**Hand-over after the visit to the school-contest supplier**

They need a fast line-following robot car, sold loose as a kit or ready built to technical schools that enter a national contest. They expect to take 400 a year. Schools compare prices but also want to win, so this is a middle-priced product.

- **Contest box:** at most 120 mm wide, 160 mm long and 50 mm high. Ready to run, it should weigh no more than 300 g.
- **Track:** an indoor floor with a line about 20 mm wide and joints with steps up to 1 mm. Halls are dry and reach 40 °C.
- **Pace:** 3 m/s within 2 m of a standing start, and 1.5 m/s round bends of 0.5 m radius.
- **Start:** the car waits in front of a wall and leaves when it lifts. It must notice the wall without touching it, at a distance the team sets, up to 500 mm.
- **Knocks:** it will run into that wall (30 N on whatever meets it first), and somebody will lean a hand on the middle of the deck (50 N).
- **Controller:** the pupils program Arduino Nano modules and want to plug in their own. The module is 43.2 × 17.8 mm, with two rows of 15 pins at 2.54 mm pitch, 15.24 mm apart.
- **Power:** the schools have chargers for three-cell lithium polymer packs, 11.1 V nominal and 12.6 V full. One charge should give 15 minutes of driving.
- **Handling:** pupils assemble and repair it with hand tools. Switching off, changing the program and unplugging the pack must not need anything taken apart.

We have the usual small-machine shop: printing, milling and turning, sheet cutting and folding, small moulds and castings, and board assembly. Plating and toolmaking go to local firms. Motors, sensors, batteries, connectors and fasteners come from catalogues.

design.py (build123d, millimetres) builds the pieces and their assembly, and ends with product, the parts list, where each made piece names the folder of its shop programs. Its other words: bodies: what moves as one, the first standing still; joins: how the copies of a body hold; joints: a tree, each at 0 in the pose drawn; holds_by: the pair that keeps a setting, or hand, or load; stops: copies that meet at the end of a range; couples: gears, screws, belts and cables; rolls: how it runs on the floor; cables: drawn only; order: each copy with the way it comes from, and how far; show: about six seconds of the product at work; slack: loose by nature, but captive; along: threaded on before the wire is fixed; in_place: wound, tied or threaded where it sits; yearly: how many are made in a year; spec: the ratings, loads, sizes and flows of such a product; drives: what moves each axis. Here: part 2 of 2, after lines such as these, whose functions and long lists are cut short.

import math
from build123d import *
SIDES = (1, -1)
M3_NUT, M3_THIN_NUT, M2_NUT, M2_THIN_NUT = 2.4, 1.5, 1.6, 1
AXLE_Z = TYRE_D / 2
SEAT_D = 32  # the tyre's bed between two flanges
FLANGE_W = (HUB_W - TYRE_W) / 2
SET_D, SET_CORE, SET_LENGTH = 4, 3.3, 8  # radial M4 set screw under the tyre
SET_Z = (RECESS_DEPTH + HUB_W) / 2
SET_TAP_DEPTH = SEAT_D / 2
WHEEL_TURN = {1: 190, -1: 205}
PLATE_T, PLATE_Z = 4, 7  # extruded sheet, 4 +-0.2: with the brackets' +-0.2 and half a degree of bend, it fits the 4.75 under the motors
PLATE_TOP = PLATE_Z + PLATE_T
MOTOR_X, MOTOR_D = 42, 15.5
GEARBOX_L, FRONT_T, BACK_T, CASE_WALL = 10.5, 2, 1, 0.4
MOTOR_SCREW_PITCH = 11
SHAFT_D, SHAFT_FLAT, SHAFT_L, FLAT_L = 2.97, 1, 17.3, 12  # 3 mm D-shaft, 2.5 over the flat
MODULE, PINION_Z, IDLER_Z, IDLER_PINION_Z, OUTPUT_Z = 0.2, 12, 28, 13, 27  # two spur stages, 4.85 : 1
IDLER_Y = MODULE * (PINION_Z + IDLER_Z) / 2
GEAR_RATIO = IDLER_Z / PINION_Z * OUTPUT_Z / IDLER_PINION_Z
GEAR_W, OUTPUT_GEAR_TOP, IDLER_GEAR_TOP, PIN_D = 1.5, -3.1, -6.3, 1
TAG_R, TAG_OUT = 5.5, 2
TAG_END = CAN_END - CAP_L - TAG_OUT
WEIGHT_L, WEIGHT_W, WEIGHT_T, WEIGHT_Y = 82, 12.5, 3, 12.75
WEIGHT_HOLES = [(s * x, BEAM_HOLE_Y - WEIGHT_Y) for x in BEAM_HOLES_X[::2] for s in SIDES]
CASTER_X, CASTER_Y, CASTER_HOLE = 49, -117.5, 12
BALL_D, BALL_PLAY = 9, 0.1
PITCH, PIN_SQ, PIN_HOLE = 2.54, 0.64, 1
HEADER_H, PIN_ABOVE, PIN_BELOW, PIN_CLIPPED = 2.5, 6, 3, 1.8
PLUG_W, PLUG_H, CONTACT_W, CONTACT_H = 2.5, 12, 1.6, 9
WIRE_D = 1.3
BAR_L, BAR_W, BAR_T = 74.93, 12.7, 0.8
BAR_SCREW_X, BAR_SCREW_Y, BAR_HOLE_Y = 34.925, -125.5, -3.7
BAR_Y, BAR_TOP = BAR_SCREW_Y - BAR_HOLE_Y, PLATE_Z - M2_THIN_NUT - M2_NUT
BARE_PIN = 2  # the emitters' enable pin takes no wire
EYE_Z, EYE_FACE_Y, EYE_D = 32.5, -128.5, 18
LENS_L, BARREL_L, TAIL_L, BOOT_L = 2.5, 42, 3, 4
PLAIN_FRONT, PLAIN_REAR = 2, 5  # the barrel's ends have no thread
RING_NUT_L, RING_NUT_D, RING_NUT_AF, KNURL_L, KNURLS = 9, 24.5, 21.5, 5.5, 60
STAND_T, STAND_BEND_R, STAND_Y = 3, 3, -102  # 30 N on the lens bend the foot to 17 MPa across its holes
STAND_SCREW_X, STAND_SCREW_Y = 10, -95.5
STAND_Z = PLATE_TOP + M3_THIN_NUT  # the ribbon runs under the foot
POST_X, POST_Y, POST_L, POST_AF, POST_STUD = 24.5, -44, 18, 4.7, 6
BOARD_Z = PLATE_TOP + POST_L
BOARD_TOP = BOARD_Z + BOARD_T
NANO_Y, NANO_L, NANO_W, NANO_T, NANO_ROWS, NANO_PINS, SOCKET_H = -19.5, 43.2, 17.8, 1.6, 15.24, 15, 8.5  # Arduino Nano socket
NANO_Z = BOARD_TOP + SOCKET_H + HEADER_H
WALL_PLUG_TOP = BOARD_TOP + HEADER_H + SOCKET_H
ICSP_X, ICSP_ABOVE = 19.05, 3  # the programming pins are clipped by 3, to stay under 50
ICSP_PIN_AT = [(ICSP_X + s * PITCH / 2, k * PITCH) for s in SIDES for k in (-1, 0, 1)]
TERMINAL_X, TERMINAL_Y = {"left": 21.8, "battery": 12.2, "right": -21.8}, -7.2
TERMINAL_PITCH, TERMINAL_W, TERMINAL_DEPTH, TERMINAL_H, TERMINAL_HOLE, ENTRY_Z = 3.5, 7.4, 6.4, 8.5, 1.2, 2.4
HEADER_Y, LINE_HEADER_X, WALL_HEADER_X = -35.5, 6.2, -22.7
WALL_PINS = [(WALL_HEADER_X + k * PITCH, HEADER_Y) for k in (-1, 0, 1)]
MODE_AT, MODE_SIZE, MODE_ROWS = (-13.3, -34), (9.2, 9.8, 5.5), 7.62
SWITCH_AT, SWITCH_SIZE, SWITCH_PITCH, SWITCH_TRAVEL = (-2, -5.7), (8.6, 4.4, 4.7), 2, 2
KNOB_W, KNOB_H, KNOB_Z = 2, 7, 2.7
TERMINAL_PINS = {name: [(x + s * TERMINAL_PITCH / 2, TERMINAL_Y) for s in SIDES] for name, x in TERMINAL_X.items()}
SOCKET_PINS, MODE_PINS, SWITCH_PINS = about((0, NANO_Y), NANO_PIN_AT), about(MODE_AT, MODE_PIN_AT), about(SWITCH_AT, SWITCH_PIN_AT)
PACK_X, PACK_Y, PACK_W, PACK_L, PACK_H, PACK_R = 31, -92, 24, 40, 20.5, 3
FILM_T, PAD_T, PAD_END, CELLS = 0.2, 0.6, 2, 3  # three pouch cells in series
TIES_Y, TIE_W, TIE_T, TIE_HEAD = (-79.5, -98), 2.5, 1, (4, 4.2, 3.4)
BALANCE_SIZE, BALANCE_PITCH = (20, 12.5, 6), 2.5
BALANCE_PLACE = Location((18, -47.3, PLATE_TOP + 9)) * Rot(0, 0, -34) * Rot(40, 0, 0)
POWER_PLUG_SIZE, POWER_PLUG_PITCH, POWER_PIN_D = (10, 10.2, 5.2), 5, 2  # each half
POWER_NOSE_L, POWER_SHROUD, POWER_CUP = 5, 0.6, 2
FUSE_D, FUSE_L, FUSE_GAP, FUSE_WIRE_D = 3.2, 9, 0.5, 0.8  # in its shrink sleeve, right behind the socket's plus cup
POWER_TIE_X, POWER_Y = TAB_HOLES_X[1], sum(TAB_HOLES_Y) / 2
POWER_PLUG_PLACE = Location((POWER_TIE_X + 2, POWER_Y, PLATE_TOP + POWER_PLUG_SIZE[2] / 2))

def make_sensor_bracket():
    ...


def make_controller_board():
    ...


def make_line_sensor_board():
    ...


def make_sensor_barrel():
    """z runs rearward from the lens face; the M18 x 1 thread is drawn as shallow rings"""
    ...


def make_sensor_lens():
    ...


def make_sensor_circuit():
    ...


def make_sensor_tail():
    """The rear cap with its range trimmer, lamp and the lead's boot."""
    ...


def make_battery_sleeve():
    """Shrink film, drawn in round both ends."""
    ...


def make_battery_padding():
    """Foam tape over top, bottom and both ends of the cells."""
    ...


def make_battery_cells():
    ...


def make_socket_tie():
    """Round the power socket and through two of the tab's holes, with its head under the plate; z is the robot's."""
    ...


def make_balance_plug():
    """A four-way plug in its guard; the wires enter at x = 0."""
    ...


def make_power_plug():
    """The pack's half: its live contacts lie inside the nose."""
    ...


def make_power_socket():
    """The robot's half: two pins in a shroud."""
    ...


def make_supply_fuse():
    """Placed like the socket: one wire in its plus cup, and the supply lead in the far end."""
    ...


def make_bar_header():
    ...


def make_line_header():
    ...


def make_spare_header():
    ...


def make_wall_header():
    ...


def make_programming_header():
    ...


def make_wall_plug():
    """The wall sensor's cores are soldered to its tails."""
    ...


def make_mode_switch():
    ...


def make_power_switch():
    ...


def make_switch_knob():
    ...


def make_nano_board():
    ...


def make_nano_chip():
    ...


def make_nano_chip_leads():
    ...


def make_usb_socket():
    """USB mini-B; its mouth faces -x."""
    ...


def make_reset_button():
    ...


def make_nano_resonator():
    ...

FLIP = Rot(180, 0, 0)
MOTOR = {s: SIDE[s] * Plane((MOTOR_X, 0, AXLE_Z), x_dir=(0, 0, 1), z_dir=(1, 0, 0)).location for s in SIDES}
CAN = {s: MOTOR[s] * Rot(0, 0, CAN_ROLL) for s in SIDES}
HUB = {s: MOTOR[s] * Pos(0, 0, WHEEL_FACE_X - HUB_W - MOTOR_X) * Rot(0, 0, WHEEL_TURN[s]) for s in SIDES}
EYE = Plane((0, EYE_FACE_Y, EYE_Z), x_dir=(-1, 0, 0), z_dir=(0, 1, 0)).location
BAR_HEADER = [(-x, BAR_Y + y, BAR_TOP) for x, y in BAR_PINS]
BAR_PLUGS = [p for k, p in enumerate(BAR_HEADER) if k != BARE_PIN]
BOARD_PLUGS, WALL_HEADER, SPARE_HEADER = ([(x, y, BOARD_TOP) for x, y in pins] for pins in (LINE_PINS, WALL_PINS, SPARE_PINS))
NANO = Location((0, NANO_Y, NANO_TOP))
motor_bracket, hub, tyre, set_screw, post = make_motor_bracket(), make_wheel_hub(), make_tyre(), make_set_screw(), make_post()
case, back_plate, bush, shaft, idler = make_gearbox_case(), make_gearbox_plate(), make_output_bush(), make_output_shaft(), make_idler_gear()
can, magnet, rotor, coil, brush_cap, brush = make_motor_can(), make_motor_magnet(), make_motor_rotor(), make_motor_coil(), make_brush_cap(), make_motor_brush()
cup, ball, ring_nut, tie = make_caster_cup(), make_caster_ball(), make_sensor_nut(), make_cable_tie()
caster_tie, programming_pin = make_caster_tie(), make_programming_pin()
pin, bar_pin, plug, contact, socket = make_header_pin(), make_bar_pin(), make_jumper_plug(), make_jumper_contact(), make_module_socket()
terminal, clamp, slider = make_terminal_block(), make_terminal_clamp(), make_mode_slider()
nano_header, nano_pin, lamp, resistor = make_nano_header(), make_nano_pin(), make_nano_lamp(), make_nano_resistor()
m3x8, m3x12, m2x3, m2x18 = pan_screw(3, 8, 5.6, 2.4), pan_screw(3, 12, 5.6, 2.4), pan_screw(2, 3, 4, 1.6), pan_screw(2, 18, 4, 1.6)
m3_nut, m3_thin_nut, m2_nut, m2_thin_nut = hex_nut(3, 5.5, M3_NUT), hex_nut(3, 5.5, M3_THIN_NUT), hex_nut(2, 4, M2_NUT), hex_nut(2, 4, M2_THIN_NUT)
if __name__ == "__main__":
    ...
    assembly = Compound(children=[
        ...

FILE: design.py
        *[MOTOR[s] * Pos(0, IDLER_Y) * Rot(0, 0, -WHEEL_TURN[s] * OUTPUT_Z / IDLER_PINION_Z) * idler for s in SIDES],  # Idler gear
        *[CAN[s] * can for s in SIDES],  # Motor can
        *[CAN[s] * Rot(0, 0, a) * magnet for s in SIDES for a in (0, 180)],  # Motor magnet
        *[MOTOR[s] * Rot(0, 0, WHEEL_TURN[s] * GEAR_RATIO) * rotor for s in SIDES],  # Motor rotor
        *[MOTOR[s] * Rot(0, 0, WHEEL_TURN[s] * GEAR_RATIO + a) * coil for s in SIDES for a in (0, 120, 240)],  # Motor coil
        *[CAN[s] * brush_cap for s in SIDES],  # Brush cap
        *[CAN[s] * Rot(0, 0, a) * brush for s in SIDES for a in (0, 180)],  # Motor brush
        *[HUB[s] * hub for s in SIDES],  # Wheel hub
        *[HUB[s] * Pos(0, 0, FLANGE_W) * tyre for s in SIDES],  # Tyre
        *[HUB[s] * Pos(SHAFT_FLAT + SET_LENGTH, 0, SET_Z) * Rot(0, 90, 0) * set_screw for s in SIDES],  # Set screw
        *[Pos(s * CASTER_X, CASTER_Y) * cup for s in SIDES],  # Caster cup
        *[Pos(s * CASTER_X, CASTER_Y, BALL_D / 2) * ball for s in SIDES],  # Caster ball
        *[Pos(s * CASTER_X, CASTER_Y, PLATE_TOP) * caster_tie for s in SIDES],  # Caster tie
        Location((0, BAR_Y, BAR_TOP), (0, 180, 0)) * make_line_sensor_board(),  # Line sensor board-1
        *[Pos(s * BAR_SCREW_X, BAR_SCREW_Y, BAR_TOP - BAR_T) * FLIP * m2x18 for s in SIDES],  # Screw M2x18
        *[Pos(s * BAR_SCREW_X, BAR_SCREW_Y, z) * m2_nut for z in (BAR_TOP, PLATE_TOP) for s in SIDES],  # Nut M2
        *[Pos(s * BAR_SCREW_X, BAR_SCREW_Y, PLATE_Z - M2_THIN_NUT) * m2_thin_nut for s in SIDES],  # Thin nut M2
        Location(BAR_HEADER[len(BAR_HEADER) // 2]) * make_bar_header(),  # Bar header-1
        Location((0, STAND_Y, STAND_Z + STAND_T), (0, 0, -90)) * make_sensor_bracket(),  # Sensor bracket-1
        *[Pos(s * STAND_SCREW_X, STAND_SCREW_Y, PLATE_Z) * FLIP * m3x12 for s in SIDES],  # Screw M3x12
        *[Pos(s * STAND_SCREW_X, STAND_SCREW_Y, PLATE_TOP) * Rot(0, 0, 30) * m3_thin_nut for s in SIDES],  # Thin nut M3
        *[Pos(s * STAND_SCREW_X, STAND_SCREW_Y, STAND_Z + STAND_T) * m3_nut for s in SIDES],  # Nut M3
        EYE * make_sensor_barrel(),  # Sensor barrel-1
        EYE * make_sensor_lens(),  # Sensor lens-1
        EYE * make_sensor_circuit(),  # Sensor circuit-1
        EYE * make_sensor_tail(),  # Sensor tail-1
        Location((0, STAND_Y - STAND_T, EYE_Z), (90, 0, 0)) * ring_nut,  # Sensor nut-1
        Location((0, STAND_Y, EYE_Z), (-90, 0, 0)) * ring_nut,  # Sensor nut-2
        *[Pos(s * POST_X, POST_Y, PLATE_TOP) * post for s in SIDES],  # Post
        *[Pos(s * POST_X, POST_Y, PLATE_Z) * FLIP * m3x8 for s in SIDES],  # Screw M3x8
        *[Pos(s * POST_X, POST_Y, BOARD_TOP) * m3_nut for s in SIDES],  # Nut M3
        Location((0, 0, BOARD_Z)) * make_controller_board(),  # Controller board-1
        *[Pos(0, NANO_Y + s * NANO_ROWS / 2, BOARD_TOP) * socket for s in SIDES],  # Module socket
        *[Pos(x, TERMINAL_Y, BOARD_TOP) * terminal for x in TERMINAL_X.values()],  # Terminal block
        *[Pos(x, y, BOARD_TOP) * clamp for pair in TERMINAL_PINS.values() for x, y in pair],  # Terminal clamp
        Location((*MODE_AT, BOARD_TOP)) * make_mode_switch(),  # Mode switch-1
        *[Pos(MODE_AT[0] + k * PITCH, MODE_AT[1], BOARD_TOP + MODE_SIZE[2] - 1.2) * slider for k in (-1, 0, 1)],  # Mode slider
        Location((*SWITCH_AT, BOARD_TOP)) * make_power_switch(),  # Power switch-1
        Location((SWITCH_AT[0] + SWITCH_TRAVEL / 2, SWITCH_AT[1], BOARD_TOP + KNOB_Z)) * make_switch_knob(),  # Switch knob-1
        Location((LINE_HEADER_X, HEADER_Y, BOARD_TOP)) * make_line_header(),  # Line header-1
        Location((WALL_HEADER_X, HEADER_Y, BOARD_TOP)) * make_wall_header(),  # Wall header-1
        Location((LINE_HEADER_X, HEADER_Y - PITCH, BOARD_TOP)) * make_spare_header(),  # Spare header-1
        *[Location(p) * bar_pin for p in BAR_HEADER],  # Bar pin
        *[Location(p) * pin for p in BOARD_PLUGS + WALL_HEADER + SPARE_HEADER],  # Header pin
        Location((WALL_HEADER_X, HEADER_Y, WALL_PLUG_TOP), (180, 0, 0)) * make_wall_plug(),  # Wall plug-1
        *[Pos(x, y, z + HEADER_H) * plug for x, y, z in BAR_PLUGS + BOARD_PLUGS],  # Jumper plug
        *[Pos(x, y, z + HEADER_H) * contact for x, y, z in BAR_PLUGS + BOARD_PLUGS],  # Jumper contact
        Location((0, NANO_Y, NANO_Z)) * make_nano_board(),  # Nano board-1
        *[Pos(0, NANO_Y + s * NANO_ROWS / 2, NANO_Z - HEADER_H) * nano_header for s in SIDES],  # Nano header
        *[Pos(x, y, NANO_Z) * FLIP * nano_pin for x, y in SOCKET_PINS],  # Nano pin
        *[NANO * Pos(x, y) * programming_pin for x, y in ICSP_PIN_AT],  # Programming pin
        NANO * Pos(ICSP_X, 0) * make_programming_header(),  # Programming header-1
        NANO * Location((-4.5, 0), 45) * make_nano_chip(),  # Nano chip-1
        NANO * Location((-4.5, 0), 45) * make_nano_chip_leads(),  # Nano chip leads-1
        NANO * Pos(-NANO_L / 2 - 1, 0) * make_usb_socket(),  # USB socket-1
        NANO * Location((0, 4.2), -45) * make_nano_resonator(),  # Nano resonator-1
        NANO * Pos(5, 0) * make_reset_button(),  # Reset button-1
        *[NANO * Pos(12.5, y) * lamp for y in (-3.3, -1.1, 1.1, 3.3)],  # Nano lamp
        *[NANO * Pos(9.3, y) * resistor for y in (-3.3, -1.1, 1.1, 3.3)],  # Nano resistor
        Location((PACK_X, PACK_Y, PLATE_TOP)) * make_battery_sleeve(),  # Battery sleeve-1
        Location((PACK_X, PACK_Y, PLATE_TOP)) * make_battery_padding(),  # Battery padding-1
        Location((PACK_X, PACK_Y, PLATE_TOP)) * make_battery_cells(),  # Battery cells-1
        *[Pos(0, y) * tie for y in TIES_Y],  # Cable tie
        BALANCE_PLACE * make_balance_plug(),  # Balance plug-1
        POWER_PLUG_PLACE * make_power_plug(),  # Power plug-1
        POWER_PLUG_PLACE * make_power_socket(),  # Power socket-1
        POWER_PLUG_PLACE * make_supply_fuse(),  # Supply fuse-1
        Location((POWER_TIE_X, POWER_Y), 90) * make_socket_tie(),  # Socket tie-1
    ])


# ---------------------------------------------------------------- cables

def way(*points):
    """A cable's way on the chassis, from (x, y, z, direction x, y, z)."""
    return [["chassis", [round(v, 2) for v in p[:3]], [round(v, 3) for v in p[3:]]] for p in points]


def along(place, at, direction):
    """A point and a direction of a placed piece."""
    start = (place * Pos(*at)).position
    return (*start, *((place * Pos(Vector(at) + Vector(direction))).position - start))


PLUG_END, PLUG_TOP = HEADER_H + CONTACT_H + 0.8, HEADER_H + PLUG_H
RIBBON_Z = PLATE_TOP + WIRE_D / 2 + 0.1
RAINBOW = ["#6b3a22", "#c8201e", "#f07818", "#f0d020", "#20a050", "#2048c0", "#7840b0", "#a8a4a4", "#f4f2f0", "#181818"]


def jumper(k):
    """From the sensor bar, back along the plate, round the board's front edge and into its header."""
    (x0, y0, z0), (x1, y1, z1), x = BAR_PLUGS[k], BOARD_PLUGS[k], (4.5 - k) * WIRE_D * 1.02
    mix = lambda a, b, t: a + (b - a) * t
    return way((x0, y0, z0 + PLUG_END, 0, 0, 1), (x0, y0, z0 + PLUG_TOP - 0.2, 0, 0, 1), (mix(x0, x, 0.05), y0 + 4.1, z0 + PLUG_TOP + 3.9, (x - x0) / 30, 1, 0),
               (mix(x0, x, 0.45), -113.5, 17.5, (x - x0) / 10, 1, -1), (x, -102, RIBBON_Z, 0, 1, 0), (x, -30, RIBBON_Z, 0, 1, 0),
               (x, -22.5, 19.2, 0, 0, 1), (x, -30, 26.7, 0, -1, 0), (mix(x, x1, 0.2), -40, 27.1, (x1 - x) / 30, -1, 0.1), (mix(x, x1, 0.6), -47, 35.5, (x1 - x) / 25, 0, 1),
               (mix(x, x1, 0.9), y1 - 9.6, z1 + PLUG_TOP - 1.4, (x1 - x) / 35, 0.25, 1), (x1, y1 - 4, z1 + PLUG_TOP + 3.3, 0, 1, 0), (x1, y1, z1 + PLUG_TOP - 0.7, 0, 0, -1), (x1, y1, z1 + PLUG_END, 0, 0, -1))


EYE_END = EYE_FACE_Y + LENS_L + BARREL_L + TAIL_L + BOOT_L
SHEATH_END = (-12, -52, 24)
SLEEVE_D, SLEEVE_R = 1.6, 5


def core_joint(k):
    """Where a core of the wall sensor's lead leaves its shrink sleeve."""
    x, y = WALL_PINS[k]
    return x + 0.5, y - 2 * SLEEVE_R, WALL_PLUG_TOP, -0.15, 0, 1


def sensor_core(k):
    x, y, z = SHEATH_END
    return way((x + (k - 1) * 0.7, y + (k - 1) * 0.7, z, -1, 1, 0.3), (-19.4 + k * WIRE_D, -47.2, 32, -0.2, 0, 1), core_joint(k))


def core_sleeve(k):
    x, y = WALL_PINS[k]
    return way(core_joint(k), (x, y - SLEEVE_R, WALL_PLUG_TOP + SLEEVE_R, 0, 1, 0), (x, y, WALL_PLUG_TOP, 0, 0, -1))


def terminal_entry(name, k):
    x, y = TERMINAL_PINS[name][k]
    return (x, y - 1, BOARD_TOP + ENTRY_Z, 0, 1, 0), (x, y + TERMINAL_DEPTH / 2, BOARD_TOP + ENTRY_Z, 0, 1, 0)


def motor_tag(side, k):
    return along(CAN[side], (k * TAG_R, 0, TAG_END), (0, 0, 1))


MOTOR_WIRES = [
    way(*terminal_entry("left", 0), (18, 6.5, 30, -1, 0.4, -0.5), (7, 9, 22, -1, -0.1, -0.9), (*motor_tag(1, -1)[:3], -0.1, -1, -0.8)),
    way(*terminal_entry("left", 1), (15, 1.2, 30.6, -1, 0.1, -0.4), (7, 0, 28.8, -1, -0.3, -0.25), (*motor_tag(1, 1)[:3], -0.2, -0.7, -1)),
    way(*terminal_entry("right", 0), (-15, 1, 33, 1, 0.1, -0.2), (-6, 2, 29.5, 1, 0.15, -0.8), (*motor_tag(-1, 1)[:3], 0.15, 0.15, -1)),
    way(*terminal_entry("right", 1), (-17, 4.5, 31, 1, 0.4, -0.4), (-6, 8, 24.5, 1, 0, -0.9), (-1.5, 3.5, 17, 0, -1, -0.7), (*motor_tag(-1, -1)[:3], -0.4, -1, -0.1))]
PACK_REAR = PACK_Y + PACK_L / 2 - FILM_T
LEAD_D, LEAD_BEND = 1.8, 5.5


def power_cup(side, k, past=0):
    """Where a lead is soldered into the plug (side 1) or the socket (side -1), or into a fuse that reaches past it, and where it leaves; k = 1 is plus."""
    return [along(POWER_PLUG_PLACE, (side * (POWER_PLUG_SIZE[0] + past + out), k * POWER_PLUG_PITCH / 2, 0), (-1, 0, 0)) for out in (-POWER_CUP, 0.5)]


def battery_lead(k):
    """From the pack's rear end, in a slack bow, over the plug and down into it."""
    cup, mouth = power_cup(1, k)
    x, y, z = mouth[:3]
    return way((38 - k, PACK_REAR, 26.5, 0, 1, 0), (x, y, z + 2 * LEAD_BEND, 1, 0, 0), (x + LEAD_BEND, y, z + LEAD_BEND, 0, 0, -1), mouth, cup)


def supply_lead(k):
    """From the socket, or the fuse on its plus cup, across the deck and under the board, up between the motors and into the terminal; the plus lead has a turn of slack."""
    entry = [(*p[:3], 0, -1, 0) for p in terminal_entry("battery", (1 - k) // 2)[::-1]]
    middle = {1: [(7, -57.5, 20.5, -1, 0.1, 0), (-6.5, -52, 16.5, -1, 0.6, -0.2), (-17.5, -38, 14, 0, 1, 0), (-17.5, -22, 13.5, 0, 1, 0),
                  (-18.5, -15.3, 19.9, -0.25, 0, 1), (-21.5, -21.7, 26.2, -0.35, -1, 0), (-25.5, -28.5, 19.5, -0.25, 0, -1), (-26.5, -21.5, 12.5, 0, 1, 0), (-19.5, -12.5, 12.5, 1, 0.25, 0),
                  (-5, -10.5, 18, 1, 0.4, 0.7), (0, -1.5, 24.3, 0, 1, 0.3), (7, 6.5, 29.8, 1, 0, 0.7)],
              -1: [(20, -60, 13.5, -1, 0.2, 0.1), (8, -55.5, 16.5, -1, 0.45, 0.1), (-4.5, -50, 15.5, -1, 0.6, -0.1), (-12.5, -38, 14, 0, 1, 0), (-12.5, -24, 13.5, 0, 1, 0),
                   (-8.5, -13.8, 18.2, 0.7, 0.9, 0.8), (-0.5, -2.5, 26.5, 0.1, 1, 0.2), (5, 3.8, 30.3, 1, 0, 0.75)]}
    return way(*power_cup(-1, k, FUSE_GAP + FUSE_L if k > 0 else 0), *middle[k], *entry)


def balance_lead(k):
    end = along(BALANCE_PLACE, (-5, (1.5 - k) * BALANCE_PITCH, 0), (-1, 0, 0))
    mouth = along(BALANCE_PLACE, (1, (1.5 - k) * BALANCE_PITCH, 0), (-1, 0, 0))
    return way((38.5, PACK_REAR, 23.5 - 1.5 * k, 0, 1, 0), (35.5 - 1.8 * k, -55 - 1.2 * k, 25 - 2 * k, -0.7, 1, 0.05), mouth, end)


def wire(d, colour, through):
    return {"d": d, "finish": colour + " plastic", "through": through}


RED, BLACK = RAINBOW[1], RAINBOW[9]


# ---------------------------------------------------------------- product

def copies(name, first, last=None):
    return [f"{name}-{k}" for k in range(first, (last or first) + 1)]


def of_side(k, **counts):
    """The copies on the left (k = 0) or the right (k = 1), from how many each side has."""
    return [c for name, n in counts.items() for c in copies(name.replace("_", " "), k * n + 1, k * n + n)]


def bought(name, finish, material, grams, **more):
    return {"bought": name, "finish": finish, "material": material, "grams": grams, **more}


def thread(male, d, pitch, start, end):
    return {"male": male, "d": d, "pitch": pitch, "from": list(start), "to": list(end)}


GEARMOTOR = "16 mm DC gearmotor 12 V 4000 rpm 1.6 A stall, spur gearbox 4.85:1"
WALL_SENSOR = "infrared proximity sensor M18 5 V 25 mA, range set up to 500 mm"
BATTERY = "lithium polymer battery 3S 11.1 V 400 mAh 30C"
MODULE_NAME = "Arduino Nano module 5 V 16 MHz"
HEADER, JUMPER, TERMINAL = "pin header 2.54 mm", "jumper wire plug 2.54 mm", "screw terminal 2-way 3.5 mm 10 A"
CASTER, MODE, SLIDE = "mini plastic ball caster 9 mm", "DIP switch 3-way", "slide switch SPDT 30 V 0.3 A"
HAND = ("left", "right")
NANO_PARTS = ["Nano board-1", *copies("Nano header", 1, 2), *copies("Nano pin", 1, 30), "Programming header-1", *copies("Programming pin", 1, 6), "Nano chip-1", "Nano chip leads-1", "USB socket-1",
              "Nano resonator-1", "Reset button-1", *copies("Nano lamp", 1, 4), *copies("Nano resistor", 1, 4)]
BAR_PIN_COPIES, LINE_PIN_COPIES, WALL_PIN_COPIES, SPARE_PIN_COPIES = copies("Bar pin", 1, 11), copies("Header pin", 1, 10), copies("Header pin", 11, 13), copies("Header pin", 14, 21)
PLUGGED_PINS = [pin for k, pin in enumerate(BAR_PIN_COPIES) if k != BARE_PIN] + LINE_PIN_COPIES


def put(names, direction=None, travel=20):
    return {"put": names, "from": list(direction), "travel": travel} if direction else {"put": names}


def drive_steps(k):
    s = SIDES[k]
    motor = of_side(k, Gearbox_case=1, Gearbox_plate=1, Output_bush=1, Output_shaft=1, Idler_gear=1, Motor_can=1, Motor_magnet=2, Motor_rotor=1, Motor_coil=3, Brush_cap=1, Motor_brush=2)
    return [{"group": f"{HAND[k]} motor", "steps": [put(of_side(k, Motor_bracket=1)), put(motor, (-s, 0, 0), 25), put(of_side(k, Screw_M2x3=2), (s, 0, 0))]},
            put([f"@{HAND[k]} motor"], (s, 0, 0), 50), put(of_side(k, Nut_M3=2), (0, -1, 0)), put(of_side(k, Screw_M3x8=4), (0, 0, -1)),
            put(of_side(k, Wheel_hub=1), (s, 0, 0)), put(of_side(k, Set_screw=1), along(HUB[s], (0, 0, 0), (1, 0, 0))[3:]), put(of_side(k, Tyre=1), (s, 0, 0))]


def plug_steps(first, last):
    return [put([f"Jumper plug-{k}", f"Jumper contact-{k}"], (0, 0, 1), 10) for k in range(first, last + 1)]


product = {
    "name": "Fast line follower",
    "yearly": 400,
    "pieces": {
        "Chassis plate": {"folder": "chassis_plate", "material": "acrylic", "finish": "#101010 plastic"},
        "Motor bracket": {"folder": "motor_bracket", "material": "steel DC01", "finish": "zinc steel"},
        "Rear weight": {"folder": "rear_weight", "material": "steel DC01", "finish": "zinc steel", "threads": [thread(False, 3, 0.5, (x, y, 0), (x, y, WEIGHT_T)) for x, y in WEIGHT_HOLES]},
        "Sensor bracket": {"folder": "sensor_bracket", "material": "acrylic", "finish": "clear"},
        "Wheel hub": {"folder": "wheel_hub", "material": "aluminium 6061-T6", "finish": "aluminium", "threads": [thread(False, SET_D, 0.7, (SEAT_D / 2, 0, SET_Z), (SEAT_D / 2 - SET_TAP_DEPTH, 0, SET_Z))]},
        "Tyre": {"folder": "tyre", "material": "silicone", "finish": "#ff6418 rubber"},
        "Controller board": {"folder": "controller_board", "material": "FR4", "finish": "#b41e1e plastic"},
        "Line sensor board": {"folder": "line_sensor_board", "material": "FR4", "finish": "#b41e1e plastic"},
        "Gearbox case": bought(GEARMOTOR, "steel", "steel", 4, threads=[thread(False, 2, 0.4, (s * MOTOR_SCREW_PITCH / 2, 0, 0), (s * MOTOR_SCREW_PITCH / 2, 0, -FRONT_T)) for s in SIDES]),
        "Gearbox plate": bought(GEARMOTOR, "steel", "steel", 1.4),
        "Output bush": bought(GEARMOTOR, "bronze", "sintered bronze", 0.5),
        "Output shaft": bought(GEARMOTOR, "steel", "hardened steel", 1.3),
        "Idler gear": bought(GEARMOTOR, "brass", "brass", 0.4),
        "Motor can": bought(GEARMOTOR, "zinc steel", "steel", 4.3),
        "Motor magnet": bought(GEARMOTOR, "dark grey plastic", "ferrite", 2.1),
        "Motor rotor": bought(GEARMOTOR, "steel", "steel", 3.8),
        "Motor coil": bought(GEARMOTOR, "copper", "copper", 0.6),
        "Brush cap": bought(GEARMOTOR, "black plastic", "PA6", 0.6),
        "Motor brush": bought(GEARMOTOR, "brass", "brass", 0.1),
        "Caster cup": bought(CASTER, "#e6e4ea plastic", "PA6", 0.6),
        "Caster ball": bought(CASTER, "white plastic", "acetal (POM)", 0.5),
        "Post": bought("hexagon standoff M3 x 18, male and female", "brass", "brass", 2.8, threads=[thread(False, 3, 0.5, (0, 0, 0), (0, 0, 7)), thread(True, 3, 0.5, (0, 0, POST_L), (0, 0, POST_L + POST_STUD))]),
        "Sensor barrel": bought(WALL_SENSOR, "#f8b414 plastic", "ABS", 5, threads=[thread(True, EYE_D, 1, (0, 0, LENS_L), (0, 0, LENS_L + BARREL_L - PLAIN_REAR))]),
        "Sensor lens": bought(WALL_SENSOR, "#4a1838 plastic", "PC", 1),
        "Sensor circuit": bought(WALL_SENSOR, "green plastic", "FR4", 3),
        "Sensor tail": bought(WALL_SENSOR, "black plastic", "ABS", 2),
        "Sensor nut": bought("knurled plastic nut M18 x 1", "black plastic", "ABS", 1.8, threads=[thread(False, EYE_D, 1, (0, 0, 0), (0, 0, RING_NUT_L))]),
        "Battery sleeve": bought(BATTERY, "clear", "PET", 1),
        "Battery padding": bought(BATTERY, "#2a2a2c plastic", "PP", 1.5),
        "Battery cells": bought(BATTERY, "aluminium", "lithium polymer pouch", 32),
        "Cable tie": bought("cable tie 2.5 x 150", "black plastic", "PA6", 0.3, flexible=True),
        "Socket tie": bought("cable tie 2.5 x 100", "black plastic", "PA6", 0.15, flexible=True),
        "Caster tie": bought("cable tie 2.5 x 100", "black plastic", "PA6", 0.15, flexible=True),
        "Balance plug": bought("balance plug 4-way 2.5 mm with guard", "#d4bcbc plastic", "PA6", 1.2),
        "Power plug": bought("XT30 battery plug 15 A", "black plastic", "PA6", 0.9),
        "Power socket": bought("XT30 socket 15 A", "black plastic", "PA6", 0.9),
        "Supply fuse": bought("axial wire-ended fuse 5 A, in shrink sleeve", "black plastic", "ceramic", 0.3),
        "Module socket": bought("socket strip 1 x 15, 2.54 mm", "black plastic", "PBT-GF30", 1.2),
        "Wall plug": bought("socket strip 1 x 3, 2.54 mm", "black plastic", "PBT-GF30", 0.25),
        "Terminal block": bought(TERMINAL, "#3c9c64 plastic", "PA6", 0.4),
        "Terminal clamp": bought(TERMINAL, "steel", "brass", 0.35),
        "Mode switch": bought(MODE, "#d81e28 plastic", "PBT-GF30", 0.7),
        "Mode slider": bought(MODE, "white plastic", "acetal (POM)", 0.02),
        "Power switch": bought(SLIDE, "steel", "steel", 0.5),
        "Switch knob": bought(SLIDE, "black plastic", "acetal (POM)", 0.07),
        "Bar header": bought(HEADER, "black plastic", "PBT-GF30", 0.25),
        "Line header": bought(HEADER, "black plastic", "PBT-GF30", 0.22),
        "Wall header": bought(HEADER, "black plastic", "PBT-GF30", 0.07),
        "Spare header": bought(HEADER, "black plastic", "PBT-GF30", 0.18),
        "Header pin": bought(HEADER, "steel", "brass", 0.04),
        "Bar pin": bought(HEADER, "steel", "brass", 0.035),
        "Jumper plug": bought(JUMPER, "black plastic", "PA6", 0.06),
        "Jumper contact": bought(JUMPER, "steel", "phosphor bronze", 0.07),
        "Nano board": bought(MODULE_NAME, "#1c4678 plastic", "FR4", 2.8),
        "Nano header": bought(MODULE_NAME, "black plastic", "PBT-GF30", 0.35),
        "Nano pin": bought(MODULE_NAME, "steel", "brass", 0.05),
        "Programming pin": bought(MODULE_NAME, "steel", "brass", 0.04),
        "Programming header": bought(MODULE_NAME, "black plastic", "PBT-GF30", 0.14),
        "Nano chip": bought(MODULE_NAME, "#262626 plastic", "epoxy", 0.1),
        "Nano chip leads": bought(MODULE_NAME, "steel", "copper", 0.05),
        "USB socket": bought(MODULE_NAME, "steel", "brass", 0.6),
        "Reset button": bought(MODULE_NAME, "#e8e0d0 plastic", "PA6", 0.08),
        "Nano resonator": bought(MODULE_NAME, "steel", "ceramic", 0.01),
        "Nano lamp": bought(MODULE_NAME, "white plastic", "epoxy", 0.004),
        "Nano resistor": bought(MODULE_NAME, "#b0b0b0 plastic", "ceramic", 0.002),
        "Screw M3x8": {"bought": "ISO7045 M3x8"},
        "Screw M3x12": {"bought": "ISO7045 M3x12"},
        "Screw M2x3": {"bought": "ISO7045 M2x3"},
        "Screw M2x18": {"bought": "ISO7045 M2x18"},
        "Set screw": {"bought": "ISO4026 M4x8", "finish": "blackened steel"},
        "Nut M3": {"bought": "ISO4032 M3"},
        "Thin nut M3": {"bought": "ISO4035 M3"},
        "Nut M2": {"bought": "ISO4032 M2"},
        "Thin nut M2": {"bought": "ISO4035 M2"},
    },
    "bodies": {
        "chassis": ["Chassis plate-1"],
        **{f"{h} wheel": of_side(k, Wheel_hub=1, Tyre=1, Set_screw=1, Output_shaft=1) for k, h in enumerate(HAND)},
        **{f"{h} idler": of_side(k, Idler_gear=1) for k, h in enumerate(HAND)},
        **{f"{h} rotor": of_side(k, Motor_rotor=1, Motor_coil=3) for k, h in enumerate(HAND)},
        **{f"{h} caster": of_side(k, Caster_ball=1) for k, h in enumerate(HAND)},
        "switch knob": ["Switch knob-1"],
    },
    "joins": [
        *[[f"Tyre-{k}", f"Wheel hub-{k}", "press"] for k in (1, 2)],
        *[[f"Caster tie-{k}", f"Caster cup-{k}", "tie"] for k in (1, 2)],  # the plate lies between the tie and the cup's flange
        *[[c, "Controller board-1", "solder"] for c in (*copies("Module socket", 1, 2), *copies("Terminal clamp", 1, 6), *LINE_PIN_COPIES, *WALL_PIN_COPIES, *SPARE_PIN_COPIES, "Mode switch-1", "Power switch-1")],
        *[[f"Terminal clamp-{k + 1}", f"Terminal block-{k // 2 + 1}", "press"] for k in range(6)],
        *[[c, "Line sensor board-1", "solder"] for c in BAR_PIN_COPIES],
        *[[f"Jumper contact-{k + 1}", pin, "press"] for k, pin in enumerate(PLUGGED_PINS)],
        *[["Wall plug-1", pin, "press"] for pin in WALL_PIN_COPIES],
        ["Power plug-1", "Power socket-1", "press"],
        ["Supply fuse-1", "Power socket-1", "solder"],
        *[[f"Nano pin-{k + 1}", f"Module socket-{k // NANO_PINS + 1}", "press"] for k in range(2 * NANO_PINS)],
        *[[t, c, "tie"] for t in copies("Cable tie", 1, 2) for c in ("Battery sleeve-1", "Chassis plate-1")],
        *[["Socket tie-1", c, "tie"] for c in ("Power socket-1", "Chassis plate-1")],
    ],
    "joints": [
        *[{"name": f"{h} wheel", "type": "hinge", "on": "chassis", "moves": f"{h} wheel", "at": [s * MOTOR_X, 0, AXLE_Z], "axis": [1, 0, 0]} for h, s in zip(HAND, SIDES)],
        *[{"name": f"{h} idler", "type": "hinge", "on": "chassis", "moves": f"{h} idler", "at": [s * (MOTOR_X + IDLER_GEAR_TOP), -s * IDLER_Y, AXLE_Z], "axis": [1, 0, 0]} for h, s in zip(HAND, SIDES)],
        *[{"name": f"{h} rotor", "type": "hinge", "on": "chassis", "moves": f"{h} rotor", "at": [s * (MOTOR_X - GEARBOX_L), 0, AXLE_Z], "axis": [1, 0, 0]} for h, s in zip(HAND, SIDES)],
        *[{"name": f"{h} caster", "type": "ball", "on": "chassis", "moves": f"{h} caster", "at": [s * CASTER_X, CASTER_Y, BALL_D / 2], "axis": [1, 0, 0], "slack": True} for h, s in zip(HAND, SIDES)],
        # Off as drawn; on toward the robot's right
        {"name": "power switch", "type": "slide", "on": "chassis", "moves": "switch knob", "at": [*SWITCH_AT, BOARD_TOP + KNOB_Z], "axis": [-1, 0, 0], "range": [0, SWITCH_TRAVEL], "holds_by": ["Switch knob-1", "Power switch-1"]},
    ],
    "stops": [{"joint": "power switch", "at": at, "between": ["Switch knob-1", "Power switch-1"]} for at in (0, SWITCH_TRAVEL)],
    "couples": [
        *[{"follows": f"{h} idler", "drive": f"{h} wheel", "ratio": -OUTPUT_Z / IDLER_PINION_Z, "between": of_side(k, Idler_gear=1, Output_shaft=1)} for k, h in enumerate(HAND)],
        *[{"follows": f"{h} rotor", "drive": f"{h} idler", "ratio": -IDLER_Z / PINION_Z, "between": of_side(k, Motor_rotor=1, Idler_gear=1)} for k, h in enumerate(HAND)],
    ],
    # 9 mN m stall and 19,400 rpm at the motor, through 4.85 : 1 at 80 %
    "drives": [{"joint": f"{h} wheel", "by": of_side(k, Motor_can=1, Motor_rotor=1), "rated": 0.008, "peak": 0.034, "speed": 24000, "brake": False} for k, h in enumerate(HAND)],
    "rolls": {"along": [0, -1, 0], "wheels": [["left wheel", "Tyre-1"], ["right wheel", "Tyre-2"], ["left caster.turn", "Caster ball-1"], ["right caster.turn", "Caster ball-2"]]},
    # Rails: VBAT 11.1 V (12.6 V full, 3.2 A with both motors stalled) from the pack, by the XT30 pair, the 5 A fuse on its plus cup and the red and black 0.5 mm2 leads to terminal J1.
    #   VM is VBAT behind the resettable fuse F1 and the transistor Q1, whose gate line the slide switch breaks: it cuts both drives and the logic.
    #   The pack is a bare hobby pack, and the board protects it: F1 against a short, and the monitor U4, which shuts Q1 at 9.6 V and keeps it shut below 10.7 V.
    #   5 V (0.15 A) for the Nano and both sensors comes from the step-down converter U3, which runs cool beside the right motor's fuse
    #   The Nano reads VM on A7, so that its program can warn of a low pack.
    # Left motor: bridge U1 (3.6 A, limited to 1.9 A), resettable fuse F2 (holds 0.5 A, trips on a stall), terminal J2, a red and a black 0.25 mm2 wire.
    # Right motor: bridge U2, fuse F3, terminal J3, the same. No brakes or encoders. One button, on D4: held, it calibrates; tapped, it starts or stops.
    # Line sensor bar: header J4, ten rainbow jumpers (ground, 5 V, eight timed outputs). Wall sensor: header J5, its own lead (5 V, ground, output).
    # The pack's four balance leads end in the balance plug, for the charger.
    "cables": [
        *[wire(WIRE_D, colour, jumper(k)) for k, colour in enumerate(RAINBOW)],
        wire(3.4, BLACK, way((0, EYE_END, EYE_Z, 0, 1, 0), (0, -64, 28, -0.4, 1, -0.5), (*SHEATH_END, -1, 1, 0.3))),
        *[wire(WIRE_D, colour, sensor_core(k)) for k, colour in enumerate((RAINBOW[0], RAINBOW[5], BLACK))],
        *[wire(SLEEVE_D, BLACK, core_sleeve(k)) for k in range(len(WALL_PINS))],
        *[wire(1.2, colour, through) for colour, through in zip((RED, BLACK) * 2, MOTOR_WIRES)],
        *[wire(LEAD_D, colour, lead(k)) for lead in (battery_lead, supply_lead) for k, colour in zip(SIDES, (RED, BLACK))],
        *[wire(1.4, colour, balance_lead(k)) for k, colour in enumerate((BLACK, RED, RED, RED))],
    ],
    "order": [
        put(["Chassis plate-1"]),
        *[put(of_side(k, Caster_cup=1, Caster_ball=1), (0, 0, -1)) for k in (0, 1)],
        {"put": copies("Caster tie", 1, 2), "in_place": "tied"},
        put(["Rear weight-1"], (0, 0, 1)),
        *drive_steps(0), *drive_steps(1),
        {"group": "line sensor", "steps": [put(["Line sensor board-1"]), put(["Bar header-1", *BAR_PIN_COPIES], (0, 0, 1)), put(copies("Screw M2x18", 1, 2), (0, 0, -1)),
                                           put(copies("Nut M2", 1, 2), (0, 0, 1)), put(copies("Thin nut M2", 1, 2), (0, 0, 1))]},
        put(["@line sensor"], (0, 0, -1)), put(copies("Nut M2", 3, 4), (0, 0, 1)), *plug_steps(1, 10),
        put(copies("Screw M3x12", 1, 2), (0, 0, -1)), put(copies("Thin nut M3", 1, 2), (0, 0, 1)), put(["Sensor bracket-1"], (0, 0, 1)), put(copies("Nut M3", 5, 6), (0, 0, 1)),
        {"group": "wall sensor", "steps": [put(["Sensor barrel-1", "Sensor lens-1", "Sensor circuit-1", "Sensor tail-1"]), put(["Sensor nut-1"], (0, -1, 0), 30)]},
        put(["@wall sensor"], (0, -1, 0), 40), put(["Sensor nut-2"], (0, 1, 0), 28),
        put(["Battery sleeve-1", "Battery padding-1", "Battery cells-1"], (0, 0, 1), 30), {"put": copies("Cable tie", 1, 2), "in_place": "tied"},
        put(["Balance plug-1"], (0, 0, 1)),
        put(copies("Screw M3x8", 9, 10), (0, 0, -1)), put(copies("Post", 1, 2), (0, 0, 1)),
        {"group": "controller", "steps": [
            put(["Controller board-1"]), put(copies("Module socket", 1, 2), (0, 0, 1)),
            *[put([f"Terminal block-{k}", *copies("Terminal clamp", 2 * k - 1, 2 * k)], (0, 0, 1)) for k in (1, 2, 3)],
            put(["Mode switch-1", *copies("Mode slider", 1, 3)], (0, 0, 1)), put(["Power switch-1", "Switch knob-1"], (0, 0, 1)),
            put(["Line header-1", *LINE_PIN_COPIES], (0, 0, 1)), put(["Wall header-1", *WALL_PIN_COPIES], (0, 0, 1)), put(["Spare header-1", *SPARE_PIN_COPIES], (0, 0, 1))]},
        put(["@controller"], (0, 0, 1)), put(copies("Nut M3", 7, 8), (0, 0, 1)), put(NANO_PARTS, (0, 0, 1)), *plug_steps(11, 20), put(["Wall plug-1"], (0, 0, 1), 10),
        # The supply leads are clamped in their terminal while they are dead; the pack is plugged in last
        {"group": "power socket", "steps": [put(["Power socket-1"]), put(["Supply fuse-1"], (-1, 0, 0))]},
        put(["@power socket"], (1, 0, 0), 25), {"put": ["Socket tie-1"], "in_place": "tied"}, put(["Power plug-1"], (1, 0, 0), 10),
    ],
    "show": [{"move": {"power switch": SWITCH_TRAVEL}, "seconds": 0.6}, {"move": {"roll": -60}, "seconds": 1.2}, {"move": {"roll": -60}, "seconds": 0.6},
             {"move": {"roll": 300}, "seconds": 3}, {"move": {"power switch": 0}, "seconds": 0.6}],
    "spec": {"size": [119, 148, 50], "grams": 275, "volts": 11.1,
             # A hand leaning on the deck, and the wall sensor running into the start wall
             "loads": [{"on": "Chassis plate-1", "newtons": 50, "way": [0, 0, -1], "at": [0, -55, PLATE_TOP]}, {"on": "Sensor lens-1", "newtons": 30, "way": [0, 1, 0]}]},
}
